**Kick-off: folding inspection quadcopter**

We are to design a folding quadcopter with a three-axis gimbal camera. The customer equips crews who inspect power lines, roofs and solar farms, and repairs their aircraft in its own workshop. It will take 150 a year.

What it must do:

- Open, the rotors sweep within a landing pad 1.1 m square. Folded, with everything still fitted, it lies in a case 750 x 300 x 250 mm.
- Take-off mass is 3.6 kg.
- It flies for 15 minutes on a charge, at an average of 600 W. The crews' chargers are for 22.2 V packs.
- Each rotor can lift 21 N at no more than 6,500 rpm.
- The camera looks from straight down to 25° above level and 90° to either side, and stays level while the aircraft banks 45°. At no camera angle may it touch level ground.
- The camera head takes three modules that the customer already buys, each 33 mm deep with two M2.5 threads in its back: a zoom camera (28 x 28 mm, threads 18 apart), a thermal camera (17 x 22, 9 apart) and a laser rangefinder (46 x 20, 32 apart).
- It works outdoors, in light rain.
- A gloved hand changes the battery without tools. The contacts of a loose pack are dead.
- A radio command stops all rotors.
- The workshop changes a motor or propeller with hand tools and no soldering.

We are a small milling and turning shop, and assemble by hand at the bench. We can take on small moulds only: nothing much longer than a hand.

**Design reasoning**

**What the mass asks of each rotor**

The pieces add up to about 4.1 kg: battery 1.27, frame and body 1.07, arms 0.87, rotors 0.45, gimbal 0.47. That is over the target, so I size for 4.1 kg and report the miss.

- Hover: 4.13 x 9.81 / 4 = 10.1 N a rotor. Full lift is 21 N, twice that.
- Hinge: 21 N x 0.22 m = 4.6 N m of bending.
- Blade: 12 g at 80 mm from the shaft and 6,500 rpm (681 rad/s) pulls about 440 N.

**Fitting four discs, a camera and a case**

| Choice | Taken | Rejected | Why |
|---|---|---|---|
| Rotor | 346 mm | 400 mm | Front and rear shafts are 402 apart, which leaves 2 mm between discs |
| | | 300 mm | Induced power rises by 15% (346/300) |
| Fold | about upright pins | arms fold down | A 220 mm arm hinged 110 above ground cannot hang |
| Camera | ahead of the belly | under the belly | Drive, arm and swing need 141 mm; the belly is 78.5 up. Raising it takes the folded height to about 277 |
| Body | sintered nylon | moulded nylon | The bay and hatch are 283 mm long, beyond our moulds |

The front arms sweep 15.5° forward, the rear arms 50° back. The rear discs pass over the tail, so the deck falls 5° beneath them. The battery lies about 110 mm behind the rotors' centre and balances the gimbal, whose head lies about 245 mm ahead of it.

Folded, the front arms point forward and the rear arms aft, and the aircraft still stands on its feet. With the blades turned back along the arms it measures about 652 x 250 x 215 mm.

**Hinges without play**

Each arm turns on a hardened 5 mm pivot with two flanged plastic bushes, in a milled fork. The bushes' seats in the lugs are centred 21.8 mm apart, so each takes 4,620 / 21.8 = 212 N.

A plain pin would need clearance, and the rotor would shake it. I use a sprung lock pin with a 5° cone, 12.5 mm from the pivot. The motor's 0.5 N m puts 40 N across it. The notch is shallow, so its flank meets the pin at about 50°, and the cone pushes the pin down with 40 / sin 50° x tan 5° = 4.6 N, against 8 N of spring. The clip stands 1.5 mm clear, so the cone can follow wear.

The arm is a 20 x 18 carbon tube. At its inner cross-pin hole 21 x 181.5 = 3.8 N m acts on a net 234 mm³: 16 MPa, before the hole's stress raising. The pins fix the rotor's angle and back up the bond.

**Torque on every axis**

| Axis | Needs | Has |
|---|---|---|
| Rotor, hover at 4,500 rpm | 67 W induced / 0.6 / 471 rad/s = 0.24 N m | 0.3 N m lasting |
| Rotor, 6,500 rpm | 0.24 x (6,500/4,500)² = 0.50 N m | 0.5 N m peak, at 20 A |
| Gimbal pitch, 5 mm out of balance | 0.243 kg: 0.012 N m | 0.08 N m lasting |
| Gimbal roll, same | 0.362 kg: 0.018 N m | 0.08 N m lasting |
| Gimbal yaw, banked 45°, 16 mm offset | 0.04 N m | 0.08 N m lasting |

Direct drive suits all seven motors: there is no gear play to blur the picture. The lift motor has hardly any reserve at full lift. Its lower 695 bearing sits against a shoulder, which takes the thrust; above it, the lift reaches the shaft through the bell cap's press fit. If that fit alone held the rotor and slipped, the rotor would fly off, so a retaining ring sits on the shaft above the cap, in a recess under the hub. On half of its groove's 4.5 mm² flank, 21 N is 9 MPa. The gimbal motors use 10 mm bore bearings, whose hollow shafts let the cables through.

Each blade folds on a 4 mm shoulder screw held above and below: 440 / (2 x 12.6) = 17 MPa.

**Camera clear of nose and ground**

The roll axis is 66 mm up. Through all pitch and roll the head reaches 56.6 mm from the axes' crossing, which leaves about 9 mm to the ground. Four silicone dampers carry the gimbal. The front legs stand only some 7° behind the line of sight at 90° of yaw, so wide views may show them; the lenses' angles of view must be checked against this before release.

**Battery, power and rain**

Six lithium polymer cells of 8 Ah hold 178 Wh. All loads together draw 83 A at most, behind a 90 A fuse and a 100 A connector. The connector's socket floats by 1 mm, so it does not carry the pack. A management board keeps it dead until the pack's button is pressed twice. The button alone could also wake a loose pack, so two of the connector's four signal contacts form a loop, which only a track on the power board or a link in the charging lead closes. While the loop is open, the management board keeps the main switch open. A loop contact that shakes open in flight must not stop the rotors, so the board leaves a closed switch closed while more than 5 A flows: flight takes about 600 / 22.2 = 27 A, and a pulled pack gives none. The loop is fed with 3.3 V through 10 kΩ, so it can give no more than 3.3 / 10,000 = 0.33 mA; the two data contacts take their voltage from the aircraft.

A thumb latch opens the hatch, and a wire bail lifts the pack. Foam pads under the hatch hold it down in flight with 2 x 200 mm² x 0.1 MPa = 40 N, against its weight of 12.5 N. Rain that enters the hatch windows lands on the pack's glued lid, or ahead of it in a tray that drains behind the boards; the boards are varnished.

**What each piece is made of**

| Pieces | Material | Process and what it asks |
|---|---|---|
| Shells, covers, nose panel, hatch, bay deck, battery case and lid, camera housing | PA12 | Sintered, painted; threads in inserts |
| Forks, root sockets | 7075-T6 | Milled; pocket corners to suit the cutter |
| Frame plates | 7075-T6, 2 mm | Laser-cut; clinched threads |
| Motor mounts, leg sockets, collars, hubs, latch, gimbal links, camera back | 6061-T6 | Milled |
| Damper plate, sensor carrier | 6061-T6 | Laser-cut |
| Bell caps, gimbal bells | 7075-T6 | Turned |
| Motor bases and seats, idler, side caps | 6061-T6 | Turned |
| Pivots, lock pins, motor shafts | 420 stainless | Turned, hardened, ground |
| Flux rings | S235 steel | Turned, nickel plated |
| Springs; battery bail | 304; 301 stainless | Coiled; bent |
| Circuit boards | FR4 | Etched, varnished |
| Blades; feet | PA6-GF30; TPU | Small injection moulds |

Carbon frame plates would weigh some 40% less for the same thickness. Aluminium takes clinched threads and spreads the speed controllers' heat, and I pay for that in mass. T6 sheet is hard for clinching, so pull-out needs a test; if it fails, the nuts and posts must be of a harder grade.

Bought parts include the tubes, bearings, stators, magnets, cells, connectors, sensor modules, radio and fasteners.

**Wires through moving joints**

Three phase wires run from each controller through a grommet in the fork, beside the pivot, and down the tube to a socket in the motor's pod. Gimbal leads pass through the hollow shafts. A pin and a tab stop each gimbal axis short of a full turn, so a hand cannot wind the leads up.

**Build and repair**

1. Build motors, arms, gimbal and battery on the bench.
2. Fit controllers and power board to the lower plate; add the lower shells, forks and upper plate.
3. Draw the wires through, hang the arms, and plug in the motors.
4. Hang the gimbal; fit the remaining boards, deck, battery, hatch, covers and propellers.

Four screws under the pod free a motor, and two free a whole propeller. Changing an arm is harder: the motor socket must come off its wires.

**Check against the brief**

| Target | Verdict |
|---|---|
| Pad 1.1 m square | Met: 950 x 739 mm |
| Case 750 x 300 x 250 | Met: about 652 x 250 x 215 |
| 3.6 kg | Missed: about 4.1 kg |
| 22.2 V | Met: 6 x 3.7 V; the crews' chargers still need a lead with the pack's drawer connector and a link across its loop |
| 600 W | Likely missed: 269 W induced at 35 to 45% overall efficiency gives 770 to 600 W |
| 15 minutes | Likely missed: 85% of 178 Wh lasts 12 to 15 minutes |
| 21 N at 6,500 rpm | To be tested; little torque in reserve, and if the speed falls short the motor needs a longer stator; if the lift does at full speed, the blades need more pitch as well |
| Camera angles | Met looking ahead: pitch -120° to +30°, yaw ±100°, roll ±60°. Missed looking sideways: to stay level in a 45° bank towards the view takes up to +70° of pitch, and it stops at +30°; a bank away from the view takes down to -135°, and it stops at -120° |
| Clear of level ground | Not shown yet: 66 - 56.6 = about 9 mm at the worst angle, less the dampers' sag, which must be measured under the gimbal's 0.47 kg |
| Three modules | Met: room for 28 x 28, 17 x 22 and 46 x 20 mm, 36.5 deep for their 33, with holes 18, 9 and 32 apart |
| Light rain | To be tested; the lift motors are open |
| Battery by gloved hand | To be tested; the latch needs about 4 N |
| Dead contacts | Met: a loose pack's loop is open, which keeps its main switch open whatever the button does; the loop itself gives 0.33 mA at most |
| Radio stop | To be tested: on the kill command the flight controller must stop all four speed controllers |
| Motor or propeller without soldering | Met: four screws and a plug, or two screws; a spare motor must come with its seat and plug on, as the plug cannot pass the seat's wire hole |
| Small moulds | Met: the longest moulded piece, the blade, is 165 mm, about a hand |
| 150 a year | Not shown: our machine and bench hours for each aircraft have still to be added up |

**Too heavy, and short of pitch**

The model that follows still lacks these two changes, and both hold up its release.

- Pitch: the axis must reach from -90 - 45 = -135° to 25 + 45 = +70°, and the gimbal must hang clear of the nose, which at +70° hides the zoom and thermal cameras' view to the side. The head's clearance, its leads' twist and the aircraft's balance have to be checked.
- Mass: 4.13 - 3.6 = 0.53 kg must come out of frame, body and arms, and where has still to be worked out: carbon for the 0.15 kg of plates would save only 0.15 x 0.4 = 0.06 kg, at the cost of clinched threads and cooling. Induced power then falls to 269 x (3.6/4.13)^1.5 = 219 W, so 600 W and 15 minutes take 37% overall efficiency, to be proved in flight.

design.py (build123d, millimetres) builds the pieces and their assembly, and ends with product, the parts list, where each made piece names the folder of its shop programs. Its other words: bodies: what moves as one, the first standing still; joins: how the copies of a body hold; joints: a tree, each at 0 in the pose drawn; stops: copies that meet at the end of a range; springs: their two ends; cables: drawn only; order: each copy with the way it comes from, and how far; show: about six seconds of the product at work; yearly: how many are made in a year; spec: the ratings, loads, sizes and flows of such a product; drives: what moves each axis; tools: tool points with their payload; balances: it walks, flies, swims or balances; tolerances: datums, sizes and fits that matter, by piece. Part 1 of 4:

FILE: design.py
"""Folding quadcopter inspection drone with a three-axis gimbal camera. The nose points to -y, the aircraft's left is +x."""
import functools
import math

from build123d import *


# ---- Layout
ARM_Z = 110  # plane of the arm tubes
ARM_LENGTH = 220  # hinge pivot to rotor axis
FRONT_PIVOT, FRONT_HEADING, FRONT_FOLD = (90, -139), -15.5, 75  # it folds forward
REAR_PIVOT, REAR_HEADING, REAR_FOLD = (76, 27), 50, 40  # it folds aft, along the bay, so that the folded aircraft stands on its feet
FRONT_BLADE_ANGLE, REAR_BLADE_ANGLE = 86, 134
PRESS, BEARING_PRESS, NYLON_PRESS = 0.02, 0.01, 0.05  # interference in metal, round a bearing (N7), and in nylon
SHAFT_SLIP, LEAD_IN = 0.02, 0.3  # play of a shaft that is bonded in its bearings with retaining compound; chamfer at the mouth of a bore
CLINCH_HOLE, CLINCH_NUT, CLINCH_POST = 4.2, (6.3, 1.5, 0.9), 5  # self-clinching nuts and standoffs give the thin plates their threads
CLEAR = {2.5: 2.9, 3: 3.4}  # clearance holes
INSERT_D, INSERT_L = {2.5: 3.5, 3: 4}, 4

# ---- Fuselage
WALL, SEAM = 1.4, 0.3
NOSE_Y, FLARE_Y, COVER_SEAM_Y, STEP_Y, TAIL_Y = -262, -200, -131, -80, 203
THROAT_Y, BELLY_Z = -163, 78.5
CHIN_Z, CHIN_EDGE, SHOULDER_Z = 130, 4, 154
NOSE_HALF, NOSE_R, BODY_HALF, TAIL_HALF, TAIL_CORNER = 40, 19, 52.5, 51, 11
TUMBLE, BILGE = 2, 6  # the sides lean in below the shoulder; chamfer of the belly
DECK_SLOPE, NOSE_TOP_Z, TAIL_TOP_Z, EAVE = 5, 214, 164, 7
EAVE_HALF, DECK_HALF, BROW, BROW_R = (40, 44.5, 47), (34, 36.5, 38), 5, 13  # at the nose, the flare and the step
STRIP_W, STRIP_Y, STRIP_JOINT_Y, GROOVE_W, GROOVE_DEEP = 10, (-243, -95), -141, 1.2, 1
PANEL_HALF, PANEL_TOP_Z, PANEL_LEDGE = 24.5, 206.5, 3
INSET, INSET_Z, RANGE_WINDOW, RANGE_SENSOR = (33, 19), 189, (22, 9), (26, 13, 12)
EYE_X, EYE_Z, EYE_SIZE, EYE_FLOOR_Y, EYE_LENS_D = 31, 143.5, 15, -250, 9
EYE_LEAD_AT = (29, -251.6)
COVER_SCREW_Z, COVER_SCREW_X, COVER_TAB = 147.5, (50, 53), (10, 5, 4.5)
TOP_COVER_SCREW_Y, LATCH_COVER_SCREW_Y = (-190, -142), (-120, -92)
VENT_Y, VENT_X, VENT = (-135, -66, 37, 170), (6, 14, 22), (3, 22)  # slots in the belly that vent and drain it
LEDGE_X, GUIDE_Y = 47, (70, 140)
HATCH_HALF, HATCH_EAVE_HALF, HATCH_DECK_HALF = 48.6, 46.5, 37
HATCH_WINDOW_X, HATCH_WINDOW_Y, HATCH_RIM, SPINE_GROOVE = (6, 30), (-46, 165), 5, (3, 2.5)
SPINE_NUB, SIDE_RAIL, SIDE_RAIL_Y = (5, 8, 1.5), (49.6, 1.4, 3), ((0, 48), (54, 96), (102, 144))  # nub: width, length, height; rail: inner face, width, height
PACK_PAD, PACK_PAD_GAP, PACK_PAD_Y = (10, 20, 3), 2, (40, 170)  # foam under the hatch holds the pack down
HINGE_Y, HINGE_Z, HINGE_R, HINGE_HALF, HINGE_PIN, HATCH_OPEN, HINGE_HEEL = TAIL_Y + 1, 157, 4, (8, 20), (3, 40), 200, 7  # the open hatch hangs just clear of the ground
LATCH_PAD, LATCH_TOP_Z, LATCH_GROOVES = (24, 14, 8), 204, (3, 1.5, 0.6)  # pad: width, length, height; grooves: count, width, depth
LATCH_Y, LATCH_Z, LATCH_STEM, LATCH_PIN, LATCH_SWING = -74, 168, (10, 8), (3, 20), 11  # it rocks aft on one pin
LATCH_TIP, LATCH_RAMP_Z, LATCH_HOOK, LATCH_HEEL = (9, 19.5), 8, 19, 5.5  # from the pin: the tip ahead and above, the foot of its ramp; the slope of its hook; the heel below, which stops it
LATCH_SPRING = dict(wire=0.6, outer=5, active_coils=10, free_length=20, fitted_length=15)
LATCH_SPRING_AT = (1, 13)
BAY_DECK_Z, BAY_DECK_HALF, BAY_DECK_Y, DECK_POSTS = 160, 45, (-84, 1), [(x, y) for x in (-40, 40) for y in (-72, -8)]
TRAY_WALL, TRAY_LIP, WELL_HALF, WELL_Z = 1.1, 3, 31, 120  # the deck is a tray that leads rain under the pack's nose and out behind the boards

# ---- Frame
PLATE_T, PLATE_HALF, FLOOR_Z, ROOF_Z = 2, 46.5, 86, 136  # the forks stand between FLOOR_Z and ROOF_Z
LOWER_PLATE_Y, UPPER_PLATE_Y, TRAY_HALF = (-154, 190), (-248, 46), 34
FRAME_SCREW_X = 41.5
SHELL_SCREWS = [(x, y) for y in (-106, -88) for x in (-FRAME_SCREW_X, FRAME_SCREW_X)]
BAY_SCREW_Y, TRAY_SCREW_Y = 50, (105, 180)  # the bay is a beam under the pack, and hangs on the screws behind the rear forks
BAY_SCREWS = [(x, y) for y in (-BAY_SCREW_Y, BAY_SCREW_Y, *TRAY_SCREW_Y) for x in (-FRAME_SCREW_X, FRAME_SCREW_X)]
NOSE_SCREWS = [(-38, -198), (38, -198)]

# ---- Boards and modules
BOARD_T, SPACER_D, SPACER_H, WIRE_HOLE = 1.6, 6, CLINCH_POST - PLATE_T, 2.15
ESC_SIZE, ESC_HOLES, ESC_PAD = (32, 64), [(-11.5, 15), (11.5, 15)], (28, 18, -13)
ESC_AT = [(19.5, -120), (-19.5, -120), (19.5, -52), (-19.5, -52)]
POWER_SIZE, POWER_Y, POWER_POST = (72, 76), -15, 20
POWER_HOLES, BATTERY_PLUG_Y = [(-20, 33), (20, 33), (0, -33), (0, 18)], 15
FC_SIZE, FC_Y, FC_HOLE_PITCH, FC_MOUNT = (52, 56), -36, 30.5, (7, 8)
DRIVER_SIZE, DRIVER_Y, DRIVER_HOLES = (68, 52), -166, [(x, y) for x in (-30, 30) for y in (-22, 22)]
ESC_PHASE_PADS, ESC_POWER_PADS, ESC_SIGNAL = [(x, -28.5) for x in (-9.5, 0, 9.5)], [(-3, 28), (3, 28)], (0, 20)
XT30, XT30_PITCH, XT30_HOLE, XT30_REACH, XT30_ENTER, XT30_PLUG, XT30_X = (10.2, 5.2, 10), 5, 1.9, 13.1, 5.5, 8, (27.5, -27.5, 11.5, -11.5)  # Amass XT30, on the power board's front edge
POWER_SOCKETS = {"controller": (0, -14), "radio": (-29, -12), "gimbal": (29.5, -10.5)}  # upright JST GH, and PH for the gimbal
FC_FRONT_SOCKETS = {"front left": 10.5, "front right": -10.5, "rear left": 20, "rear right": -20, "power": 0}  # JST GH, lying
FC_SIDE_SOCKETS = {"radio": (1, -12), "satellite": (1, 1), "left eye": (1, 14), "gimbal": (-1, -12), "range": (-1, 1), "right eye": (-1, 14)}
DRIVER_SOCKETS = {"yaw": (17, -21), "roll": (0, -21), "pitch": (-17, -21), "head": (28, -4), "video": (14, 21), "supply": (0, 20.5), "controller": (-14, 21)}
GH_AXIS, GH_LYING, GH_UPRIGHT, PH_UPRIGHT = 2.2, 1.5, 6, 8.5  # where a lead leaves a plugged JST GH, SH or PH
SH_SOCKET, SH_WALL = (2.9, 4.3), 2  # JST SH: thickness and length; it is 1 wide for each pin, and SH_WALL more
MR30, MR30_ENTER, MR30_TILT, MR30_AT = (13.6, 5, 10), 4.5, 45, (2.7, 9.7)  # Amass MR30: the motor's plug and socket lie aslant in its pod
RADIO_SIZE, RADIO_Y, RADIO_EAR_X = (44, 30, 9), -110, 26
GNSS_SIZE, GNSS_AT, GNSS_EAR_X = (36, 36, 9), (0, -108, 184), 22  # its compass is 130 from the nearest magnet that turns with the gimbal
ANTENNA_SIZE, ANTENNA_AT = (0.8, 44, 12), (43, -166, 180)

# ---- Battery
CELLS, CELLS_Y = (66, 166, 60), 113.5
BMS_SIZE, FUSE_SIZE, CELL_LEAD_X = (44, 16, 6), (12.5, 10, 6.8), 15
BUTTON_AT, BUTTON_BODY, BUTTON_KEY, BUTTON_TRAVEL = (15, 15), (12, 2.5), (8, 1.5), 0.5  # under a window of the hatch, outside the rotors' reach
PACK_HALF, PACK_Y, PACK_TOP_Z, PACK_WALL, PACK_PLAY = 35.6, (27, 198), 150, 1.2, 0.6
PACK_NOSE_HALF, PACK_NOSE_Y, PACK_NOSE_Z, PACK_CHAMFER = 24, 5, 125, 2.8
GRIP_Y, GRIP_HALF, GRIP_H, GRIP_SLOT, LID_PAD, LID_RIB_X = (106, 176), 33, 5.5, (52, 12, 129), (34, 22, 62), (21, 27)
BAIL_AT, BAIL_D, BAIL_EYE, BAIL, BAIL_BEND, BAIL_END, BAIL_SWING = (110, 152.5), 2.5, 2.8, (36, 70), 3, 8, 178.5  # it hinges over the pack's centre of mass, and lies round the grip
PLUG_SIZE, PLUG_WALL, PLUG_ENTER, PLUG_LEAD_IN = (22, 10, 16), 1.2, 8, 0.9  # blind-mate drawer connector
PLUG_PITCH, PLUG_HOLE, PLUG_DATA, PLUG_DATA_HOLE, PLUG_FLOAT = 11, 4.5, 2, 1, 1  # its two power pins, and a row of four signal pins: two for data, and two that the power board joins as a loop; its socket floats in a frame
SOCKET_FRAME = (27.4, 15.4, 5)

# ---- Arm hinge
FORK_GAP, FORK_TOP, FORK_BOTTOM, FORK_R = 14, 18.5, -18, 13  # heights from the arm plane
ROOT_X, ROOT_WEB, ROOT_RAIL, ROOT_SCREW_IN = (37.5, 54), 2, 4.5, 5
FRONT_ROOT_Y, REAR_ROOT_Y = (-13, 24), (-16, 14)
STOP_WALL, STOP_END, FRONT_POCKET_S, POCKET_R, CHANNEL_R = 3.2, 17, -30, 5.2, 4
REAR_JAW_X, REAR_WALL = -20, (1.6, -2)  # the rear jaw opens aft; its front wall's thickness, and where that ends
FORK_RIM, FORK_PANEL, GUSSET_PANEL, RAIL_NOTCH = 2.2, (-19, 1.5), (1.3, 0.8), (9.5, 4.5)  # panels: where the top one ends, the gusset's rim, and their depths; notch: depth, and land beside the screws
FORK_WINDOW, FORK_WINDOW_AT, FORK_BAY = (20, 8.4), (-24, -7.5), (-35, -22, 18)
GUSSET = (26, 2.5)
LEAD_HOLE_D, FRONT_LEAD_AT, REAR_LEAD_AT = 10, (-3.5, -3), (-1, -3)
ARM_GROMMET, SOCKET_GROMMET, MOTOR_GROMMET, GIMBAL_GROMMET = (8, 12, 8), (10.4, 14, 4), (5.2, 7.6, 6), (6.4, 9, 3)  # bore, flange, length
LEAD_SLEEVE = (8, 30)  # bore and length; it lines the neck of the motor mount
PIVOT_D, PIVOT_PLAY, PIVOT_HEAD, PIVOT_SLOT = 5, 0.03, (11, 2), 1
PIVOT_THREAD, PIVOT_RELIEF, COVE_R = (4, 7.5), (3.1, 1.5), 0.5  # COVE_R: the loaded inside corners of the hardened pins
BUSH = (5, 7, 5, 11, 1)  # bore, outside, length, flange, flange thickness
LUG_R, LUG_Z, LUG_GAP, LUG_GAP_END, LUG_GAP_R = 7.5, 12.9, 6.4, 9, 3
SOCKET_SHOULDER, SOCKET_HALF, SOCKET_NECK, NECK_SLOT = (11.5, 16), 11.15, (19, 4), (9, 5, 0.6)
LOCK_R, LOCK_D, LOCK_TOP, LOCK_FACE = 12.5, 9, 23, 6.5
LOCK_PLAY, LOCK_GROOVE, LOCK_RESERVE, LOCK_END_Z = 0.03, (3.2, 0.65), 1.5, -21.7  # groove to DIN 6799; the clip stands clear, so the cone can follow wear
LOCK_STROKE, LOCK_WAIST, LOCK_STEM, LOCK_TAIL, LOCK_TAPER = 4.4, 4.2, 4.8, 4, 5  # the cone draws the arm home without play, and no side load drives it out
RIM_R, RIM_Z, FOLDED_NOTCH, LOCK_SEAT = 10.3, (6.4, 10.4), (8.7, 2), (7, 0.8)  # the folded arm is held in a notch of half the depth
LOCK_SPRING = dict(wire=0.7, outer=6.6, active_coils=12, free_length=31, fitted_length=21.2)  # 8 N locked and 12 N pressed
STOP_PIN, STOP_PIN_S = (4, 35), 8  # through both cheeks; it stops the folded front arm
STOP_SCREW, STOP_SLOT = (4, 8, 9), (4.1, 3.4)  # size, length and radius of the screw that stops a rear arm both ways; width and depth of its slot

# ---- Arm and leg
TUBE_D, TUBE_BORE, TUBE_S = 20, 18, (33, 168)
SPIGOT_L, SPIGOT_BORE, GLUE_GAP = 25, 16, 0.1
TUBE_PIN = (2, TUBE_D)  # under each collar: it clocks the tube to its fitting, and backs up the bond
COLLAR_L, COLLAR_AF, COLLAR_CHAMFER, COLLAR_SCREW_Y, COLLAR_SLIT = 11, 25, 6, 15, 1.5
MOUNT_BLOCK, MOUNT_NECK, MOUNT_RIB = (12, 23, 5), (15, -7, 6), 9
MOUNT_LUG, MOUNT_POST = (8, 12.5), (2.2, 8, 28)  # lug: length, top; post beside the pod: thickness, width, top
BOSS_D, BOSS_Z, BOSS_POCKET = 27, -9, (23.5, -5)
PLATFORM_D, PLATFORM_Z = 45, (7.5, 9.5)
LEG_D, LEG_BORE, LEG_Z = 14, 12, (4, 98)
LEG_SOCKET_D, LEG_SOCKET_H, LEG_SCREW_X, LEG_EAR_D = 18, 21, 10.2, 7
FOOT_D, FOOT_H, FOOT_R = 19, 21, 4

# ---- Lift motor: heights from the underside of its base
MOTOR_Z, MOTOR_D = 134, 46
SEAT_WALL, SEAT_TOP, SEAT_ROOF, SEAT_HOLE, SEAT_SCREW_R, SEAT_LOBE_R, SEAT_THREAD = 1.2, 2, -1.8, 12, 19.5, 3.2, (7, 9)
BASE_D, BASE_H, BASE_RECESS = 43, 7.5, (39, 3.5)
BASE_POCKET, SEAT_ROOM = (15.3, 20.3, 5), 34.5
MOTOR_SCREW_R, MOTOR_LEAD_D, BASE_VENT_D = 12.5, 6.5, 6.8  # four M3 on a 25 circle
MOTOR_TUBE, MOTOR_BEARING = (16, 25), (5, 13, 4, 7.6, 10.4)  # 695: bore, outside, width, inner ring, outer ring
STATOR, STATOR_Z, MAGNETS = (40, 10), 13, (40.6, 12, 12)
MOTOR_SLOTS, MOTOR_POLES = 18, 24
FLUX_BORE, FLUX_Z = 43.4, (8, 30)  # its wall carries the flux from pole to pole
CAP_D, CAP_Z, CAP_EDGE, CAP_VENT, CAP_POCKET = 45, (28, 37), 2, (6, 6, 15), (9.5, 20.5, 35.4)
SHAFT_Z, SHAFT_SHIM, SHAFT_GROOVE, PILOT_D = (1, 41), (5.05, 7.5, 0.3), (4, 0.75), 4
BELL_GROOVE = (3.2, 0.7)  # just above the cap: its clip holds the bell if the press fit slips
WAVE_WASHER, WAVE_GAP = (5.2, 7.4, 0.15), 0.6  # on the upper bearing: it takes up the stack and preloads the pair

# ---- Propeller: heights from the top of the motor
PROP_D, PROP_PITCH, BLADE_PIVOT, BLADE_FOLD = 346, 140, 15, 95
HUB_D, HUB_BAR, HUB_PILLAR_X, HUB_PLATE_T, HUB_PLATE_EDGE, HUB_SCREW_Y, HUB_RECESS = 20, (1, 5.5), 7.3, 2.6, 0.8, 6.2, (7.8, 1)  # recess: room for the bell clip
BLADE_ROOT_W, BLADE_ROOT_T, BLADE_NECK, BLADE_WIDEST, BLADE_CHORD, BLADE_TIP_T = 14, 3, 9, 40, (43, 17), 1.4
BLADE_LAND, BLADE_CAMBER, BLADE_CONING = 0.8, 0.03, 3
BLADE_SCREW, BLADE_SCREW_SUNK = (4, 8, 4, 6, 3), 1  # shoulder, its length, thread length, head, head height; the shoulder fits hub and plate, and is in double shear
BLADE_BOSS = (8, 17, 9, 0.5)  # from, to, width, height
BLADE_WASHER, SPRING_WASHER, SPRING_GAP = (4.3, 9, 0.8), (4.3, 9, 0.2), 0.7  # some 15 N of spring: a blade stays where a hand leaves it, and swings out when it runs

# ---- Gimbal
YAW_Y, HEAD_Y, HEAD_Z = -234, -250, 66
YAW_RANGE, ROLL_RANGE, PITCH_RANGE = (-100, 100), (-60, 60), (-120, 30)
DRIVE_D, DRIVE_H, DRIVE_FLANGE, DRIVE_SCREW_R, DRIVE_BORE = 37, 17.5, 3, 14.5, 22
BELL_D, BELL_BORE, BELL_Z, BELL_LIP, BELL_SCREW_R = 31, 29.2, (3.6, 14.2), 1.5, 9
DRIVE_TUBE, DRIVE_BEARING, DRIVE_BEARING_Z = (17, 13.5), (10, 15, 4, 11.6, 13.6), 2.6  # 6700
DRIVE_STATOR, DRIVE_STATOR_Z, DRIVE_MAGNETS = (26, 5), 6, (26.6, 5.5, 6)
DRIVE_SLOTS, DRIVE_POLES = 12, 14
DRIVE_SHAFT_BORE, DRIVE_PILOT, DRIVE_LEAD, ENCODER_RING = 8, (10, 2), (2, 10.3), (10, 14, 1.3)  # the bore passes three leads, and their plugs one by one
DRIVE_CLIP, DRIVE_GROOVE = (11.5, 0.7), (9.5, 1.75, 0.8)  # snap ring: outside, thickness; its groove: diameter, place, width
DRIVE_DOWEL, DRIVE_DOWEL_R, DRIVE_DOWEL_HOLE = (2, 6), 15.5, 2.05  # two are pressed into a base, and line it up in slip holes of its link
ENCODER_SOCKET = (0, -7.2)
DRIVE_PIN, DRIVE_PIN_AT, BELL_TAB = (2, 5), (0, -DRIVE_SCREW_R), (5, 1.7)  # a tab of the flux ring meets a pin, so that no hand can wind up the leads
AXLE_LINER, HOUSING_SLEEVE = (7.6, 0.3, 19.5), (2.7, 4, 3)
SIDE_CAP_T, SIDE_CAP_SEAT = 4, 1.5
YOKE_X, YOKE_T, YOKE_H, YOKE_WAIST, YOKE_BAR, YOKE_CORNER = 47, 4, 22, (40.5, 20, 27), (50, 3), 6.5
CABLE_GROOVE, YAW_GROOVE_W, YAW_BOSS_D, YAW_GROMMET_L, YOKE_CABLE_D, YOKE_CABLE_X = (4.5, 2.4), 7, 28, 4.2, 7, 24
YAW_PLATE_Z, YAW_ROTOR_Z, YAW_NOSE_R, YAW_ARM_HALF, YAW_POST, YAW_STRUT_HALF = (124, 128), 133, 15, 33, 7, 9
DAMPER_H, DAMPER_D, DAMPER_HOLE, DAMPERS = 12.5, 12, 7, [(x, y) for x in (-29, 29) for y in (-240, -214)]
YAW_WELL_D = 42
HEAD_HALF, HEAD_TOP, HEAD_CHAMFER, HEAD_FACE_Y, HEAD_BACK_Y = 39, 38, (5, 10), -22, 17.5
HEAD_EAR, BEZEL_SCREWS, BEZEL_SCREW = (33.5, 36.5, 38), [(-27, -31), (27, -31)], (2.6, 0.5)  # ribs on the top corners: from, to, top; heads on the laser's bezel
HEAD_COLLAR, HEAD_CUP_D = (36, 43.3), 31.6
ZOOM_AT, ZOOM_BEZEL, ZOOM_GLASS = (-8, 18.5), (29, 23, 3), 18
THERMAL_AT, THERMAL_GLASS = (18.5, 17), (16, 32)
LASER_X, LASER_Z, LASER_GLASS, LASER_BEZEL = 13.5, -19, 16, (72, 31, 3.5)
GLASS_T = 1.2
ZOOM_BODY, THERMAL_BODY, LASER_BODY, MODULE_L = (28, 28), (17, 22, 17.5, 20.5), (46, 20), 33
CARRIER_T, BACK_H, BACK_CHAMFER, BACK_WALL, BACK_FLOOR, BACK_SEAT = 1.5, 8.3, 3, 3, 1, 4.5
HEAD_SCREWS = [(-32.5, 29.5), (32.5, 29.5), (-30.5, -27), (30.5, -27)]
VIDEO_SIZE, VIDEO_HOLES, CARRIER_CABLE_HOLE = (52, 48, 1), [(-21, -2.5), (21, -2.5)], (31, 8, -2.5)
VIDEO_CHIP, VIDEO_PAD, VIDEO_SOCKET_X = (14, 1.3), 2, -9  # the pad is squeezed by a quarter
IDLER_FLANGE, IDLER_SCREW_R = (28, 2), 11.2
HEAD_SEAL, HEAD_SEAL_GAP = (1.5, 1), 0.7  # foam tape in a rebate on each side of the carrier

# ---- Worked out
LOWER_PLATE_Z, UPPER_PLATE_TOP = FLOOR_Z - PLATE_T, ROOF_Z + PLATE_T
LOCK_BUTTON_Z, LOCK_SEAT_Z, LOCK_CLIP_Z = RIM_Z[1] + LOCK_STROKE + 0.3, -FORK_GAP - LOCK_SEAT[1], FORK_BOTTOM - LOCK_RESERVE
LOCK_CONE = (LOCK_D - LOCK_PLAY) / 2, (LOCK_D - LOCK_PLAY) / 2 - (RIM_Z[1] - RIM_Z[0]) * math.tan(math.radians(LOCK_TAPER))
TUBE_PIN_S = TUBE_S[0] + COLLAR_L / 2, TUBE_S[1] - COLLAR_L / 2
CAP_NOSE_Z, BLADE_SCREW_Z = MOTOR_TUBE[1] + WAVE_GAP, HUB_BAR[1] - BLADE_SCREW_SUNK
SEAT_Z = ARM_Z + PLATFORM_Z[1] - MOTOR_Z
HUB_TOP = HUB_BAR[1] + SPRING_GAP + 2 * BLADE_WASHER[2] + BLADE_ROOT_T
BLADE_Z = HUB_TOP - BLADE_WASHER[2] - BLADE_ROOT_T / 2
BLADE_L = PROP_D / 2 - BLADE_PIVOT
ROLL_ROTOR_Y = HEAD_Y + sum(YOKE_BAR)
ROLL_BASE_Y = ROLL_ROTOR_Y + DRIVE_H
YAW_BASE_Z = YAW_ROTOR_Z + DRIVE_H
PITCH_ROTOR_X = YOKE_X - DRIVE_H
IDLER_TIP = DRIVE_TUBE[1] - DRIVE_BEARING[2] - 1
POWER_Z = FLOOR_Z + POWER_POST
BMS_Z = PACK_TOP_Z - PACK_WALL - BMS_SIZE[2]
VIDEO_LIFT = CLINCH_POST - CARRIER_T
XT30_PINS = [(x + side * XT30_PITCH / 2, XT30_REACH - POWER_SIZE[1] / 2) for x in XT30_X for side in (-1, 1)]
PLUG_PINS = [(side * PLUG_PITCH / 2, BATTERY_PLUG_Y - POWER_Y) for side in (-1, 1)]
PLUG_DATA_PINS = [(0, BATTERY_PLUG_Y - POWER_Y + k * PLUG_DATA) for k in (-1.5, -0.5, 0.5, 1.5)]
FC_HOLES = [(x * FC_HOLE_PITCH / 2, y * FC_HOLE_PITCH / 2) for x in (-1, 1) for y in (-1, 1)]
MODULE_SCREWS = [(x + d, z) for x, z, reach in ((*ZOOM_AT, 9), (*THERMAL_BODY[2:], 4.5), (0, LASER_Z, 16)) for d in (-reach, reach)]
ADD, CUT, KEEP = Mode.ADD, Mode.SUBTRACT, Mode.INTERSECT


# ================================================================ Sketches and features
def polar(r, angle, centre=(0, 0)):
    return centre[0] + r * math.cos(math.radians(angle)), centre[1] + r * math.sin(math.radians(angle))


def circle_of(count, r, start=0):
    return [polar(r, start + k * 360 / count) for k in range(count)]


def at_each(places, offsets):
    return [(x + u, y + v) for x, y in places for u, v in offsets]


def swung(angle, s, v, *radius):
    """The point s along a heading and v to its left."""
    return (*polar(v, angle + 90, polar(s, angle)), *radius)


def both_sides(points):
    """The corners of one half of an outline, and their mirror image."""
    return [*points, *[(-p[0], *p[1:]) for p in reversed(points)]]


def inset(points, by):
    """An anticlockwise outline moved inward."""
    moved = []
    for a, p, b in zip([points[-1], *points], points, [*points[1:], points[0]]):
        u, w = (Vector(*p[:2]) - Vector(*a[:2])).normalized(), (Vector(*b[:2]) - Vector(*p[:2])).normalized()
        shift = Vector(-u.Y - w.Y, u.X + w.X) * (by / (1 + u.dot(w)))
        moved.append((p[0] + shift.X, p[1] + shift.Y, *[max(r - by, 0.5) for r in p[2:]]))
    return moved


def outline(points):
    """A sketch through corners (x, y), or (x, y, radius) where the corner is rounded."""
    corners = []
    for a, p, b in zip([points[-1], *points], points, [*points[1:], points[0]]):
        at = Vector(*p[:2])
        u, w = (Vector(*a[:2]) - at).normalized(), (Vector(*b[:2]) - at).normalized()
        half, r = math.radians(u.get_angle(w)) / 2, sum(p[2:])
        corners.append([at + u * (r / math.tan(half)), at + (u + w).normalized() * (r / math.sin(half) - r), at + w * (r / math.tan(half))] if r else [at])
    with BuildSketch() as sketch:
        with BuildLine():
            for corner, following in zip(corners, [*corners[1:], corners[0]]):
                if len(corner) == 3:
                    ThreePointArc(*corner)
                if (following[0] - corner[-1]).length > 1e-6:
                    Line(corner[-1], following[0])
        make_face()
    return sketch.sketch


def rect(width, height, at=(0, 0), r=0):
    return outline([(at[0] + i * width / 2, at[1] + j * height / 2, r) for i, j in ((1, -1), (1, 1), (-1, 1), (-1, -1))])


def slot(length, width, at=(0, 0), angle=0):
    with BuildSketch() as sketch:
        with Locations(at):
            SlotOverall(length, width, rotation=angle)
    return sketch.sketch


def octagon(across, chamfer_):
    h = across / 2
    return both_sides([(h - chamfer_, -h), (h, chamfer_ - h), (h, h - chamfer_), (h - chamfer_, h)])


def prism(sketch, start, end, axis="z", mode=ADD):
    """Extrudes a sketch between two places along an axis; it is drawn in (x, y), (x, z) or (y, z)."""
    low, high = sorted((start, end))
    plane = {"x": Plane.YZ.offset(low), "y": Plane.XZ.offset(-high), "z": Plane.XY.offset(low)}[axis]
    extrude(plane * sketch, high - low, dir=plane.z_dir, mode=mode)


def block(x, y, z, mode=ADD):
    prism(rect(abs(x[1] - x[0]), abs(y[1] - y[0]), (sum(x) / 2, sum(y) / 2)), *z, mode=mode)


def rods(d, start, end, spots=((0, 0),), axis="z", mode=ADD):
    with BuildSketch() as sketch:
        with Locations(*spots):
            Circle(d / 2)
    prism(sketch.sketch, start, end, axis, mode)


def holes(d, start, end, spots=((0, 0),), axis="z"):
    rods(d, start, end, spots, axis, CUT)


def spin(profile, mode=ADD):
    """Revolves a profile of (radius, z) corners about z."""
    revolve(Plane.XZ * outline(profile), Axis.Z, mode=mode)


def lead_in(d, z, at=(0, 0), way=1):
    """Chamfers the mouth of an upright bore; way is 1 where it opens upward."""
    with Locations((*at, z)):
        Cone(*(d / 2 - LEAD_IN, d / 2 + LEAD_IN)[::way], 2 * LEAD_IN, align=(Align.CENTER, Align.CENTER, Align.MAX if way > 0 else Align.MIN), mode=CUT)


def ring(bore, outside, start, end):
    with BuildPart() as part:
        rods(outside, start, end)
        holes(bore, start, end)
    return part.part


def ruled(levels):
    """A faceted solid through (height, corners) levels. A height (y, z) is a deck that falls toward the tail."""
    sections = []
    for height, points in levels:
        if isinstance(height, tuple):
            tilt = math.radians(DECK_SLOPE)
            plane = Plane((0, *height), (1, 0, 0), (0, math.sin(tilt), math.cos(tilt)))
            sections.append(plane * outline([(p[0], (p[1] - height[0]) / math.cos(tilt), *p[2:]) for p in points]))
        else:
            sections.append(Plane.XY.offset(height) * outline(points))
    with BuildPart() as part:
        loft([s.face() for s in sections], ruled=True)
    return part.part


# ================================================================ Fuselage
SHOULDER = both_sides([(NOSE_HALF, NOSE_Y, NOSE_R), (BODY_HALF, FLARE_Y), (BODY_HALF, STEP_Y), (TAIL_HALF, TAIL_Y - TAIL_CORNER), (TAIL_HALF - TAIL_CORNER, TAIL_Y)])
FRONT_ROOT = [FRONT_PIVOT[1] + y for y in FRONT_ROOT_Y]
REAR_ROOT = [REAR_PIVOT[1] + y for y in REAR_ROOT_Y]


def root_screws(root_y):
    return [(x, y) for x in (FRAME_SCREW_X, -FRAME_SCREW_X) for y in (root_y[0] + ROOT_SCREW_IN, root_y[1] - ROOT_SCREW_IN)]


def nose_deck(y):
    return NOSE_TOP_Z - (y - NOSE_Y - BROW) * math.tan(math.radians(DECK_SLOPE))


def tail_deck(y):
    return TAIL_TOP_Z + (TAIL_Y - y) * math.tan(math.radians(DECK_SLOPE))


def along_deck(deck, y0, y1, below, above):
    """A side view of a layer that follows a deck."""
    return outline([(y0, deck(y0) - below), (y1, deck(y1) - below), (y1, deck(y1) + above), (y0, deck(y0) + above)])


@functools.cache
def hull(wall=0):
    """The fuselage below the shoulder; with a wall, the room inside it."""
    waist = CHIN_Z + CHIN_EDGE
    chin = [(CHIN_Z + wall, inset(SHOULDER, CHIN_EDGE + 0.4 * wall)), (waist + 0.4 * wall, inset(SHOULDER, wall)), (SHOULDER_Z + wall, inset(SHOULDER, wall))]
    belly = both_sides([(BODY_HALF - BILGE, THROAT_Y), (BODY_HALF, THROAT_Y + BILGE), *SHOULDER[2:5]])
    levels = [(BELLY_Z + wall, inset(belly, TUMBLE + BILGE + 0.4 * wall)), (BELLY_Z + BILGE + 0.4 * wall, inset(belly, TUMBLE + wall)), (waist + 0.4 * wall, inset(belly, wall))]
    with BuildPart() as part:
        add(ruled(chin))
        add(ruled(levels))
    return part.part


@functools.cache
def canopy(wall=0):
    """The fuselage above the shoulder, from the nose to the step."""
    def plan(halves, front, r):
        return both_sides([(halves[0], front, r), (halves[1], FLARE_Y), (halves[2], STEP_Y)])
    return ruled([(SHOULDER_Z - wall, inset(plan((NOSE_HALF, BODY_HALF, BODY_HALF), NOSE_Y, NOSE_R), wall)),
                  ((0, nose_deck(0) - EAVE - 0.4 * wall), inset(plan(EAVE_HALF, NOSE_Y, NOSE_R), wall)),
                  ((0, nose_deck(0) - wall), inset(plan(DECK_HALF, NOSE_Y + BROW, BROW_R), 0.4 * wall))])


@functools.cache
def lid(wall=0):
    """The hatch's body; with a wall, the room under it."""
    def plan(half, back, corner):
        return both_sides([(half, STEP_Y + 2 * SEAM), (half, back - corner), (half - corner, back)])
    return ruled([(SHOULDER_Z - wall, inset(plan(HATCH_HALF, TAIL_Y, TAIL_CORNER), wall)),
                  ((0, tail_deck(0) - EAVE - 0.4 * wall), inset(plan(HATCH_EAVE_HALF, TAIL_Y, TAIL_CORNER), wall)),
                  ((0, tail_deck(0) - wall), inset(plan(HATCH_DECK_HALF, TAIL_Y - 2, 4), 0.6 * wall))])


def between(y0, y1):
    block((-60, 60), (y0, y1), (0, 250), KEEP)


def belly_features(screws, root_y, *vents):
    """Bosses under the lower plate, windows for a pair of forks, holes for their screws, and vents."""
    rods(8, BELLY_Z + 1, LOWER_PLATE_Z, [(x, y) for x, y in screws])
    holes(INSERT_D[3], LOWER_PLATE_Z - INSERT_L - 0.5, LOWER_PLATE_Z, screws)
    block((-60, 60), (root_y[0] - 0.5, root_y[1] + 0.5), (FLOOR_Z - 0.5, ROOF_Z + 0.5), CUT)
    holes(7, BELLY_Z, LOWER_PLATE_Z, root_screws(root_y))
    for x in VENT_X:
        for at in [(side * x, y) for side in (-1, 1) for y in vents]:
            prism(slot(VENT[1], VENT[0], at, 90), BELLY_Z, BELLY_Z + WALL, mode=CUT)


def make_lower_shell():
    with BuildPart() as part:
        add(hull())
        add(hull(WALL), mode=CUT)
        with BuildPart() as eyes:
            for side in (-1, 1):
                block((side * (EYE_X - EYE_SIZE / 2 - 2.1), side * 50), (NOSE_Y, EYE_FLOOR_Y + WALL), (CHIN_Z, SHOULDER_Z))
            add(hull(WALL / 2), mode=KEEP)
        between(NOSE_Y, STEP_Y - SEAM / 2)
        for side in (-1, 1):
            prism(rect(30, EYE_SIZE + 1.6, (side * (EYE_X - EYE_SIZE / 2 + 14.5), EYE_Z), 1), NOSE_Y, EYE_FLOOR_Y, "y", CUT)
            screws = [(y, COVER_SCREW_Z) for y in TOP_COVER_SCREW_Y + LATCH_COVER_SCREW_Y]
            rods(7, *[side * x for x in COVER_SCREW_X], screws, "x")
            holes(CLEAR[2.5], *[side * x for x in COVER_SCREW_X], screws, "x")
        holes(3, EYE_Z, SHOULDER_Z + 2, [(side * EYE_LEAD_AT[0], EYE_LEAD_AT[1]) for side in (-1, 1)])
        holes(YAW_WELL_D, CHIN_Z, CHIN_Z + WALL, [(0, YAW_Y)])
        rods(8, CHIN_Z + 1, ROOF_Z, NOSE_SCREWS)
        holes(INSERT_D[3], ROOF_Z - INSERT_L - 0.5, ROOF_Z, NOSE_SCREWS)
        belly_features(SHELL_SCREWS, FRONT_ROOT, VENT_Y[0])
    return part.part


def make_battery_bay():
    with BuildPart() as part:
        add(hull())
        add(hull(WALL), mode=CUT)
        with BuildPart() as ribs:
            for side in (-1, 1):
                block((side * LEDGE_X, side * 60), (STEP_Y, TAIL_Y), (SHOULDER_Z - 2, SHOULDER_Z))
                edge = PACK_HALF + PACK_PLAY
                for y in GUIDE_Y:
                    prism(outline([(side * edge, BELLY_Z), (side * 60, BELLY_Z), (side * 60, SHOULDER_Z - 1), (side * (edge + 4), SHOULDER_Z - 1), (side * edge, SHOULDER_Z - 10)]), y - WALL / 2, y + WALL / 2, "y")
                edge = PACK_Y[1] + PACK_PLAY
                prism(outline([(edge, BELLY_Z), (TAIL_Y, BELLY_Z), (TAIL_Y, SHOULDER_Z - 1), (edge + 3, SHOULDER_Z - 1), (edge, SHOULDER_Z - 10)]), side * HINGE_HALF[1], side * (HINGE_HALF[1] + WALL), "x")
            block((-HINGE_HALF[1], HINGE_HALF[1]), (TAIL_Y - 4, TAIL_Y), (SHOULDER_Z - 12, SHOULDER_Z))
            add(hull(WALL / 2), mode=KEEP)
            block((-60, 60), (STEP_Y, TAIL_Y), (BELLY_Z, SHOULDER_Z), KEEP)
        between(STEP_Y + SEAM / 2, TAIL_Y)
        for side in (-1, 1):
            x, width, high = SIDE_RAIL
            for y0, y1 in SIDE_RAIL_Y:
                prism(outline([(y0, SHOULDER_Z), (y1, SHOULDER_Z), (y1 - high, SHOULDER_Z + high), (y0 + high, SHOULDER_Z + high)]), side * x, side * (x + width), "x")
            span = side * (HINGE_HALF[0] + SEAM), side * HINGE_HALF[1]
            rods(2 * HINGE_R, *span, [(HINGE_Y, HINGE_Z)], "x")
            prism(outline([(HINGE_Y - HINGE_R + 0.5, HINGE_Z), (TAIL_Y - 4, SHOULDER_Z), (TAIL_Y, SHOULDER_Z - 2), (HINGE_Y, HINGE_Z)]), *span, "x")
        holes(2 * HINGE_R + 0.8, -HINGE_HALF[0] - SEAM, HINGE_HALF[0] + SEAM, [(HINGE_Y, HINGE_Z)], "x")
        holes(HINGE_PIN[0] - NYLON_PRESS, -HINGE_HALF[1], HINGE_HALF[1], [(HINGE_Y, HINGE_Z)], "x")
        belly_features(BAY_SCREWS, REAR_ROOT, *VENT_Y[1:])
    return part.part


def cover(y0, y1, screw_y):
    """A length of the canopy with its centre strip, and tabs for the screws that come through the lower shell."""
    width, thick, below = COVER_TAB
    with BuildPart() as part:
        add(canopy())
        add(canopy(WALL), mode=CUT)
        middle, length = (0, sum(STRIP_Y) / 2), STRIP_Y[1] - STRIP_Y[0]
        prism(along_deck(nose_deck, STRIP_Y[0] - WALL, STRIP_Y[1] + WALL, WALL + GROOVE_DEEP, -0.5), -STRIP_W / 2 - WALL, STRIP_W / 2 + WALL, "x")
        with BuildPart() as strip:
            prism(rect(STRIP_W - 2 * GROOVE_W, length - 2 * GROOVE_W, middle, 1.5), 180, 220)
            prism(along_deck(nose_deck, NOSE_Y, STEP_Y, 0.5, 0.6), -10, 10, "x", KEEP)
        with BuildPart(mode=CUT) as groove:
            prism(rect(STRIP_W, length, middle, 2.5), 180, 220)
            prism(rect(STRIP_W - 2 * GROOVE_W, length - 2 * GROOVE_W, middle, 1.5), 180, 220, mode=CUT)
            prism(rect(STRIP_W - GROOVE_W, GROOVE_W, (0, STRIP_JOINT_Y)), 180, 220)
            prism(along_deck(nose_deck, NOSE_Y, STEP_Y, GROOVE_DEEP, 2), -10, 10, "x", KEEP)
        between(y0, y1)
        for side in (-1, 1):
            outer, inner = side * COVER_SCREW_X[0], side * (COVER_SCREW_X[0] - thick)
            for y in screw_y:
                prism(outline([(inner, COVER_SCREW_Z - below), (outer, COVER_SCREW_Z - below), (outer, SHOULDER_Z + 0.5), (outer + side * 1.5, SHOULDER_Z + 0.5), (outer - side * 0.8, SHOULDER_Z + 16), (inner, SHOULDER_Z + 2)]), y - width / 2, y + width / 2, "y")
            holes(INSERT_D[2.5], outer, inner, [(y, COVER_SCREW_Z) for y in screw_y], "x")
    return part.part


def make_top_cover():
    with BuildPart() as part:
        add(cover(NOSE_Y, COVER_SEAM_Y - SEAM, TOP_COVER_SCREW_Y))
        with BuildPart() as fittings:
            block((-PANEL_HALF - 1.5, PANEL_HALF + 1.5), (NOSE_Y, NOSE_Y + 3 * WALL), (PANEL_TOP_Z, NOSE_TOP_Z))
            block((-PANEL_HALF - 1.5, PANEL_HALF + 1.5), (NOSE_Y, NOSE_Y + 2 * WALL), (SHOULDER_Z + 0.5, PANEL_TOP_Z))
            for side in (-1, 1):
                prism(rect(ANTENNA_SIZE[1], ANTENNA_SIZE[2], ANTENNA_AT[1:]), side * ANTENNA_AT[0], side * 50, "x")
            add(canopy(WALL / 2), mode=KEEP)
        with BuildPart(mode=CUT) as seams:
            for side in (-1, 1):
                block((side * PANEL_HALF, side * (PANEL_HALF - 2 * SEAM)), (NOSE_Y, NOSE_Y + BROW), (PANEL_TOP_Z, NOSE_TOP_Z))
            add(canopy(SEAM), mode=CUT)
        block((-PANEL_HALF, PANEL_HALF), (NOSE_Y, NOSE_Y + WALL), (SHOULDER_Z, PANEL_TOP_Z), CUT)
        block((PANEL_LEDGE - PANEL_HALF, PANEL_HALF - PANEL_LEDGE), (NOSE_Y, NOSE_Y + 2 * WALL), (SHOULDER_Z + PANEL_LEDGE, PANEL_TOP_Z - PANEL_LEDGE), CUT)
    return part.part


def latch_hook(y, above=0):
    """The point of the latch's hook, or of its keeper above it, at y from the latch's pin."""
    return y, LATCH_TIP[1] + (y + LATCH_TIP[0]) * math.tan(math.radians(LATCH_HOOK)) + above


def make_latch_cover():
    (x, y, z), face, half = GNSS_AT, STEP_Y - LATCH_Y, LATCH_STEM[0] / 2 + 1
    ears, edge = circle_of(2, GNSS_EAR_X), nose_deck(STEP_Y)
    with BuildPart() as part:
        add(cover(COVER_SEAM_Y + SEAM, STEP_Y, LATCH_COVER_SCREW_Y))
        block((-BAY_DECK_HALF - 1, BAY_DECK_HALF + 1), (STEP_Y - WALL, STEP_Y), (SHOULDER_Z, BAY_DECK_Z + TRAY_LIP + 1), CUT)
        rods(7, z + BOARD_T, nose_deck(y) - 1, at_each([(x, y)], ears))
        holes(INSERT_D[2.5], z, z + BOARD_T + 6, at_each([(x, y)], ears))
        block((-12, 12), (STEP_Y - 6, STEP_Y - 1), (LATCH_Z + LATCH_RAMP_Z, edge - 1))  # keeper of the latch
        window = [(face + 1, LATCH_RAMP_Z + 2), latch_hook(face + 1, SEAM), latch_hook(-LATCH_TIP[0] - 1.5, SEAM), (-LATCH_TIP[0] - 1.5, LATCH_RAMP_Z + 4)]
        prism(outline(at_each([(LATCH_Y, LATCH_Z)], window)), -half, half, "x", CUT)
        prism(outline([(STEP_Y, edge - 4), (STEP_Y, edge + 1), (STEP_Y - 2, edge + 1)]), -half, half, "x", CUT)  # lead-in for the latch's ramp
    return part.part


def make_nose_panel():
    """Its outer face lies on y = 0, and the middle of the inset on z = 0."""
    width, height, depth = RANGE_SENSOR
    with BuildPart() as part:
        block((0.5 - PANEL_HALF, PANEL_HALF - 0.5), (0, WALL), (SHOULDER_Z + 0.5 - INSET_Z, PANEL_TOP_Z - 0.5 - INSET_Z))
        prism(rect(INSET[0] + 2, INSET[1] + 2, r=3), WALL, WALL + 1, "y")
        prism(rect(*INSET, r=2.5), 0, GROOVE_DEEP, "y", CUT)
        prism(rect(INSET[0] - 2 * GROOVE_W, INSET[1] - 2 * GROOVE_W, r=1.5), -0.8, GROOVE_DEEP, "y")
        prism(rect(width + 3.2, height + 3.2), WALL, WALL + 4, "y")
        prism(rect(width + 0.6, height + 0.6), WALL, WALL + 4, "y", CUT)
        prism(rect(RANGE_WINDOW[0] + 0.6, RANGE_WINDOW[1] + 0.6, r=1.3), -1, GLASS_T - 0.6, "y", CUT)
        prism(rect(RANGE_WINDOW[0] - 2, RANGE_WINDOW[1] - 2, r=1), 0, WALL, "y", CUT)
    return part.part


def make_hatch():
    (x0, x1), (y0, y1), (pad_w, pad_l, _) = HATCH_WINDOW_X, HATCH_WINDOW_Y, PACK_PAD
    half, back, pin = LATCH_STEM[0] / 2 + SEAM, LATCH_STEM[1] / 2, [(LATCH_Y, LATCH_Z)]
    seat_y, seat_z = LATCH_Y + LATCH_SPRING_AT[0] + LATCH_SPRING["fitted_length"], LATCH_Z + LATCH_SPRING_AT[1]
    with BuildPart() as part:
        add(lid())
        add(lid(WALL), mode=CUT)
        block((-BAY_DECK_HALF - 1, BAY_DECK_HALF + 1), (STEP_Y, STEP_Y + 2 * WALL), (SHOULDER_Z, BAY_DECK_Z + TRAY_LIP + 1), CUT)
        prism(along_deck(tail_deck, y0 - WALL, y1 + WALL, HATCH_RIM, -0.5), -x1 - WALL, x1 + WALL, "x")
        block((-x1 - WALL, x1 + WALL), (y1, y1 + WALL), (PACK_TOP_Z + GRIP_H + PACK_PAD_GAP, tail_deck(y1) - 1))
        front, rear, sole = *PACK_PAD_Y, PACK_TOP_Z + PACK_PAD_GAP
        prism(rect(pad_w, pad_l, (0, front)), sole, sole + WALL)  # the feet of the foam pads
        prism(rect(2 * WALL, pad_l, (0, front)), sole, tail_deck(front) - 3)
        prism(rect(pad_w, WALL, (0, front)), sole, tail_deck(front) - 3)
        prism(rect(pad_l, pad_w, (0, rear)), sole + GRIP_H, tail_deck(rear) - 1)
        for side in (-1, 1):
            prism(rect(x1 - x0, y1 - y0, (side * (x0 + x1) / 2, (y0 + y1) / 2), 4), SHOULDER_Z, 200, mode=CUT)
        prism(along_deck(tail_deck, y0, y1 + 5, SPINE_GROOVE[1], 1), -SPINE_GROOVE[0] / 2, SPINE_GROOVE[0] / 2, "x", CUT)
        prism(along_deck(tail_deck, y1 + 5, TAIL_Y - 3, 0.5, SPINE_NUB[2] / 2), -SPINE_GROOVE[0] / 2, SPINE_GROOVE[0] / 2, "x")
        prism(along_deck(tail_deck, TAIL_Y - 3 - SPINE_NUB[1], TAIL_Y - 3, 0.5, SPINE_NUB[2]), -SPINE_NUB[0] / 2, SPINE_NUB[0] / 2, "x")
        prism(outline([(STEP_Y + 2 * SEAM, LATCH_Z - LATCH_HEEL), (LATCH_Y + back + 3, LATCH_Z - LATCH_HEEL), (LATCH_Y + back + 6, seat_z - 4), (seat_y + 2, seat_z - 4), (seat_y + 2, tail_deck(seat_y) - 1), (STEP_Y + 2 * SEAM, tail_deck(STEP_Y) - 1)]),
              -LATCH_PIN[1] / 2, LATCH_PIN[1] / 2, "x")
        pocket = [(-10, -LATCH_HEEL - 1), (back, -LATCH_HEEL - 1), (back, -2.5), (back + 1, -1.5), swung(90 - LATCH_SWING, 5, -back), swung(90 - LATCH_SWING, 30, -back), (-10, 30)]  # its back stops the latch both ways
        prism(outline(at_each(pin, pocket)), -half, half, "x", CUT)
        holes(LATCH_SPRING["outer"] + 0.8, LATCH_Y, seat_y, [(0, seat_z)], "y")
        holes(LATCH_PIN[0] + GLUE_GAP, -LATCH_PIN[1] / 2, LATCH_PIN[1] / 2, pin, "x")
        for side in (-1, 1):
            holes(2 * HINGE_R + 3, side * HINGE_HALF[0], side * (HINGE_HALF[1] + 0.5), [(HINGE_Y, HINGE_Z)], "x")
        rods(2 * HINGE_R, -HINGE_HALF[0], HINGE_HALF[0], [(HINGE_Y, HINGE_Z)], "x")
        heel = [swung(HATCH_OPEN - 90, s, TAIL_Y - HINGE_Y) for s in (0, HINGE_HEEL)]  # it lies against the tail when the hatch is open
        prism(outline([*[(HINGE_Y + y, HINGE_Z + z) for y, z in heel], (TAIL_Y - 14, TAIL_TOP_Z), (TAIL_Y - 14, HINGE_Z + 4)]), -HINGE_HALF[0], HINGE_HALF[0], "x")
        holes(HINGE_PIN[0] + 0.3, -HINGE_HALF[0], HINGE_HALF[0], [(HINGE_Y, HINGE_Z)], "x")
        holes(HINGE_PIN[0] + 1, HINGE_HALF[1], 60, [(HINGE_Y, HINGE_Z)], "x")
    return part.part


LATCH_GROOVE_Y = [(k + 1) * LATCH_PAD[1] / (LATCH_GROOVES[0] + 1) - LATCH_STEM[1] / 2 for k in range(LATCH_GROOVES[0])]

def make_latch():
    """About its pin. The hook lies on a circle round the pin, so a pull on the hatch doesn't turn it; any push on the ramp does."""
    (pad_w, pad_l, pad_h), half, r, top = LATCH_PAD, LATCH_STEM[0] / 2, LATCH_STEM[1] / 2, LATCH_TOP_Z - LATCH_Z
    sole, (reach, tip), (_, groove, deep) = top - pad_h, LATCH_TIP, LATCH_GROOVES
    with BuildPart() as part:
        prism(outline([(-reach, tip), (-reach, tip - 0.6), (-r, LATCH_RAMP_Z, 5.5), (-r, -LATCH_HEEL, r), (r, -LATCH_HEEL, 0.5), (r, sole, 2.2), (pad_l - r, sole), (pad_l - r, top - 2), (-r, top - 2), (*latch_hook(-r), 1.6)]), -half, half, "x")
        prism(outline([(-r, sole), (pad_l - r, sole), (pad_l - r, top, 1.5), (-r, top, 1.5)]), -pad_w / 2, pad_w / 2, "x")
        for y in LATCH_GROOVE_Y:
            block((-pad_w, pad_w), (y - groove / 2, y + groove / 2), (top - deep, top), CUT)
        holes(LATCH_PIN[0] + 0.1, -half, half, axis="x")
        holes(LATCH_SPRING["outer"] + 0.8, LATCH_SPRING_AT[0], r, [(0, LATCH_SPRING_AT[1])], "y")
    return part.part


def make_bay_deck():
    """A tray under the hatch's windows. It spills into a well under the pack's nose, whose walls are also the pack's front guides."""
    (y0, y1), t, lip, mouth = BAY_DECK_Y, TRAY_WALL, BAY_DECK_Z + TRAY_LIP, PACK_Y[0] - PACK_PLAY
    plan = both_sides([(BAY_DECK_HALF, y0, 2), (BAY_DECK_HALF, y1 + t, 2), (WELL_HALF + t, y1 + t), (WELL_HALF + t, y1 + 3 * t)])
    plug = [size + 1 for size in PLUG_SIZE[:2]]
    with BuildPart() as part:
        prism(outline(plan), BAY_DECK_Z, lip)
        prism(outline(inset(plan, t)), BAY_DECK_Z + t, lip, mode=CUT)
        prism(outline([(y1, WELL_Z), (mouth, WELL_Z - 1), (mouth, PACK_TOP_Z), (mouth - 4, lip), (y1 + t, lip), (y1 + t, BAY_DECK_Z + t), (y1, BAY_DECK_Z + t)]), -WELL_HALF - t, WELL_HALF + t, "x")
        prism(outline([(y1 + t, WELL_Z + t), (mouth, WELL_Z + t - 1), (mouth, lip), (y1 + t, lip)]), -WELL_HALF, WELL_HALF, "x", CUT)
        prism(rect(plug[0] + 2 * t, plug[1] + 2 * t, (0, BATTERY_PLUG_Y), t), WELL_Z, PACK_NOSE_Z - 1)
        prism(rect(*plug, (0, BATTERY_PLUG_Y)), WELL_Z - 1, PACK_NOSE_Z, mode=CUT)
        rods(6.4 + 2 * t, UPPER_PLATE_TOP, lip, DECK_POSTS)
        holes(6.4, UPPER_PLATE_TOP + PLATE_T, lip, DECK_POSTS)
        holes(CLEAR[3], UPPER_PLATE_TOP, BAY_DECK_Z, DECK_POSTS)
    return part.part


ESC_POSTS = at_each(ESC_AT[:2], ESC_HOLES) + at_each(ESC_AT[2:], [(x, -y) for x, y in ESC_HOLES])
DRIVER_POSTS = at_each([(0, DRIVER_Y)], DRIVER_HOLES)
PLATE_NUTS = [*DECK_POSTS, *at_each([(0, FC_Y)], FC_HOLES), (-RADIO_EAR_X, RADIO_Y), (RADIO_EAR_X, RADIO_Y)]
FORK_SCREWS = root_screws(FRONT_ROOT) + root_screws(REAR_ROOT)
POWER_POSTS = at_each([(0, POWER_Y)], POWER_HOLES)


def make_lower_plate():
    y0, y1 = LOWER_PLATE_Y
    waist = BAY_SCREW_Y + 4
    ears = [p for y in TRAY_SCREW_Y for p in ((TRAY_HALF, y - 9, 3), (PLATE_HALF - 1, y - 4, 3), (PLATE_HALF - 1, y + 4, 3), (TRAY_HALF, y + 9, 3))]
    with BuildPart() as part:
        prism(outline(both_sides([(PLATE_HALF, y0, 6), (PLATE_HALF, waist, 4), (TRAY_HALF, waist + 10, 4), *ears[:-1], (TRAY_HALF, y1, 4)])), 0, PLATE_T)
        for width, length, at in ((58, 26, (0, 37)), (57, 48, (0, 78)), (57, 76, (0, 146)), (70, 28, (0, -86)), (66, 12, (0, -116)), *[(30, length, (x, y)) for x in (-20.5, 20.5) for length, y in ((12, -56), (40, -8))]):
            prism(rect(width, length, at, 4), 0, PLATE_T, mode=CUT)
        holes(CLEAR[3], 0, PLATE_T, FORK_SCREWS + SHELL_SCREWS + BAY_SCREWS + POWER_POSTS)
        holes(CLINCH_HOLE, 0, PLATE_T, ESC_POSTS)
    return part.part


def make_upper_plate():
    y0, y1 = UPPER_PLATE_Y
    well, side, nose = YAW_WELL_D / 2, PACK_HALF + PACK_PLAY, WELL_HALF + TRAY_WALL + 0.5
    half = [(well, YAW_Y + well, well - 1), (well, y0, 2), (37, y0, 5), (PLATE_HALF - 3, FLARE_Y - 4, 10), (PLATE_HALF - 3, THROAT_Y, 10), (PLATE_HALF, THROAT_Y + 8, 10), (PLATE_HALF, y1, 3), (side, y1, 3),
            (side, PACK_Y[0] - PACK_PLAY - SEAM, 1), (nose, PACK_Y[0] - PACK_PLAY - SEAM, 2), (nose, BAY_DECK_Y[1] - 0.5, 1)]
    with BuildPart() as part:
        prism(outline(both_sides(half)), 0, PLATE_T)
        for width, length, at in ((50, 62, (0, -175)), (68, 11, (0, -133.5)), (38, 26, (0, -110)), (70, 36, (0, -74.5)), (70, 21, (0, -36)), (66, 9, (0, -11))):
            prism(rect(width, length, at, 3.5), 0, PLATE_T, mode=CUT)
        holes(CLEAR[3], 0, PLATE_T, FORK_SCREWS + NOSE_SCREWS)
        holes(DAMPER_HOLE, 0, PLATE_T, DAMPERS)
        holes(CLINCH_HOLE, 0, PLATE_T, DRIVER_POSTS + PLATE_NUTS)
    return part.part


# ================================================================ Battery
SOCKET_NOSE = [size - 2 * PLUG_WALL - 0.2 for size in PLUG_SIZE[:2]]


def pack_plan(wall=0):
    return outline(inset(both_sides([(PACK_NOSE_HALF, PACK_NOSE_Y, 3), (PACK_NOSE_HALF, PACK_Y[0]), (PACK_HALF, PACK_Y[0], 2.5), (PACK_HALF, PACK_Y[1], 2.5)]), wall))


def make_battery_case():
    length, middle, top = PACK_Y[1] - PACK_Y[0], (0, sum(PACK_Y) / 2), PACK_TOP_Z - PACK_WALL
    frame = [size + 0.3 for size in SOCKET_FRAME[:2]]

    def lead_edge(size):
        return outline([(PACK_Y[0], FLOOR_Z), (PACK_Y[0] + size, FLOOR_Z), (PACK_Y[0], FLOOR_Z + size)])
    with BuildPart() as part:
        prism(rect(2 * PACK_HALF, length, middle, 2.5), FLOOR_Z, PACK_NOSE_Z)
        prism(pack_plan(), PACK_NOSE_Z, top)
        with BuildPart(mode=CUT) as room:
            prism(rect(2 * (PACK_HALF - PACK_WALL), length - 2 * PACK_WALL, middle, 1.3), FLOOR_Z + PACK_WALL, top)
            prism(lead_edge(PACK_CHAMFER + 1.4 * PACK_WALL), -PACK_HALF, PACK_HALF, "x", CUT)
        prism(lead_edge(PACK_CHAMFER), -PACK_HALF, PACK_HALF, "x", CUT)
        prism(pack_plan(PACK_WALL), PACK_NOSE_Z + PACK_WALL, top, mode=CUT)
        prism(rect(frame[0] + 2 * PACK_WALL, frame[1] + 2 * PACK_WALL, (0, BATTERY_PLUG_Y)), PACK_NOSE_Z, PACK_NOSE_Z + SOCKET_FRAME[2])
        prism(rect(*frame, (0, BATTERY_PLUG_Y)), PACK_NOSE_Z + PACK_WALL, PACK_NOSE_Z + SOCKET_FRAME[2], mode=CUT)
        prism(rect(*[size + 2 * PLUG_FLOAT for size in SOCKET_NOSE], (0, BATTERY_PLUG_Y)), PACK_NOSE_Z, PACK_NOSE_Z + PACK_WALL, mode=CUT)
    return part.part
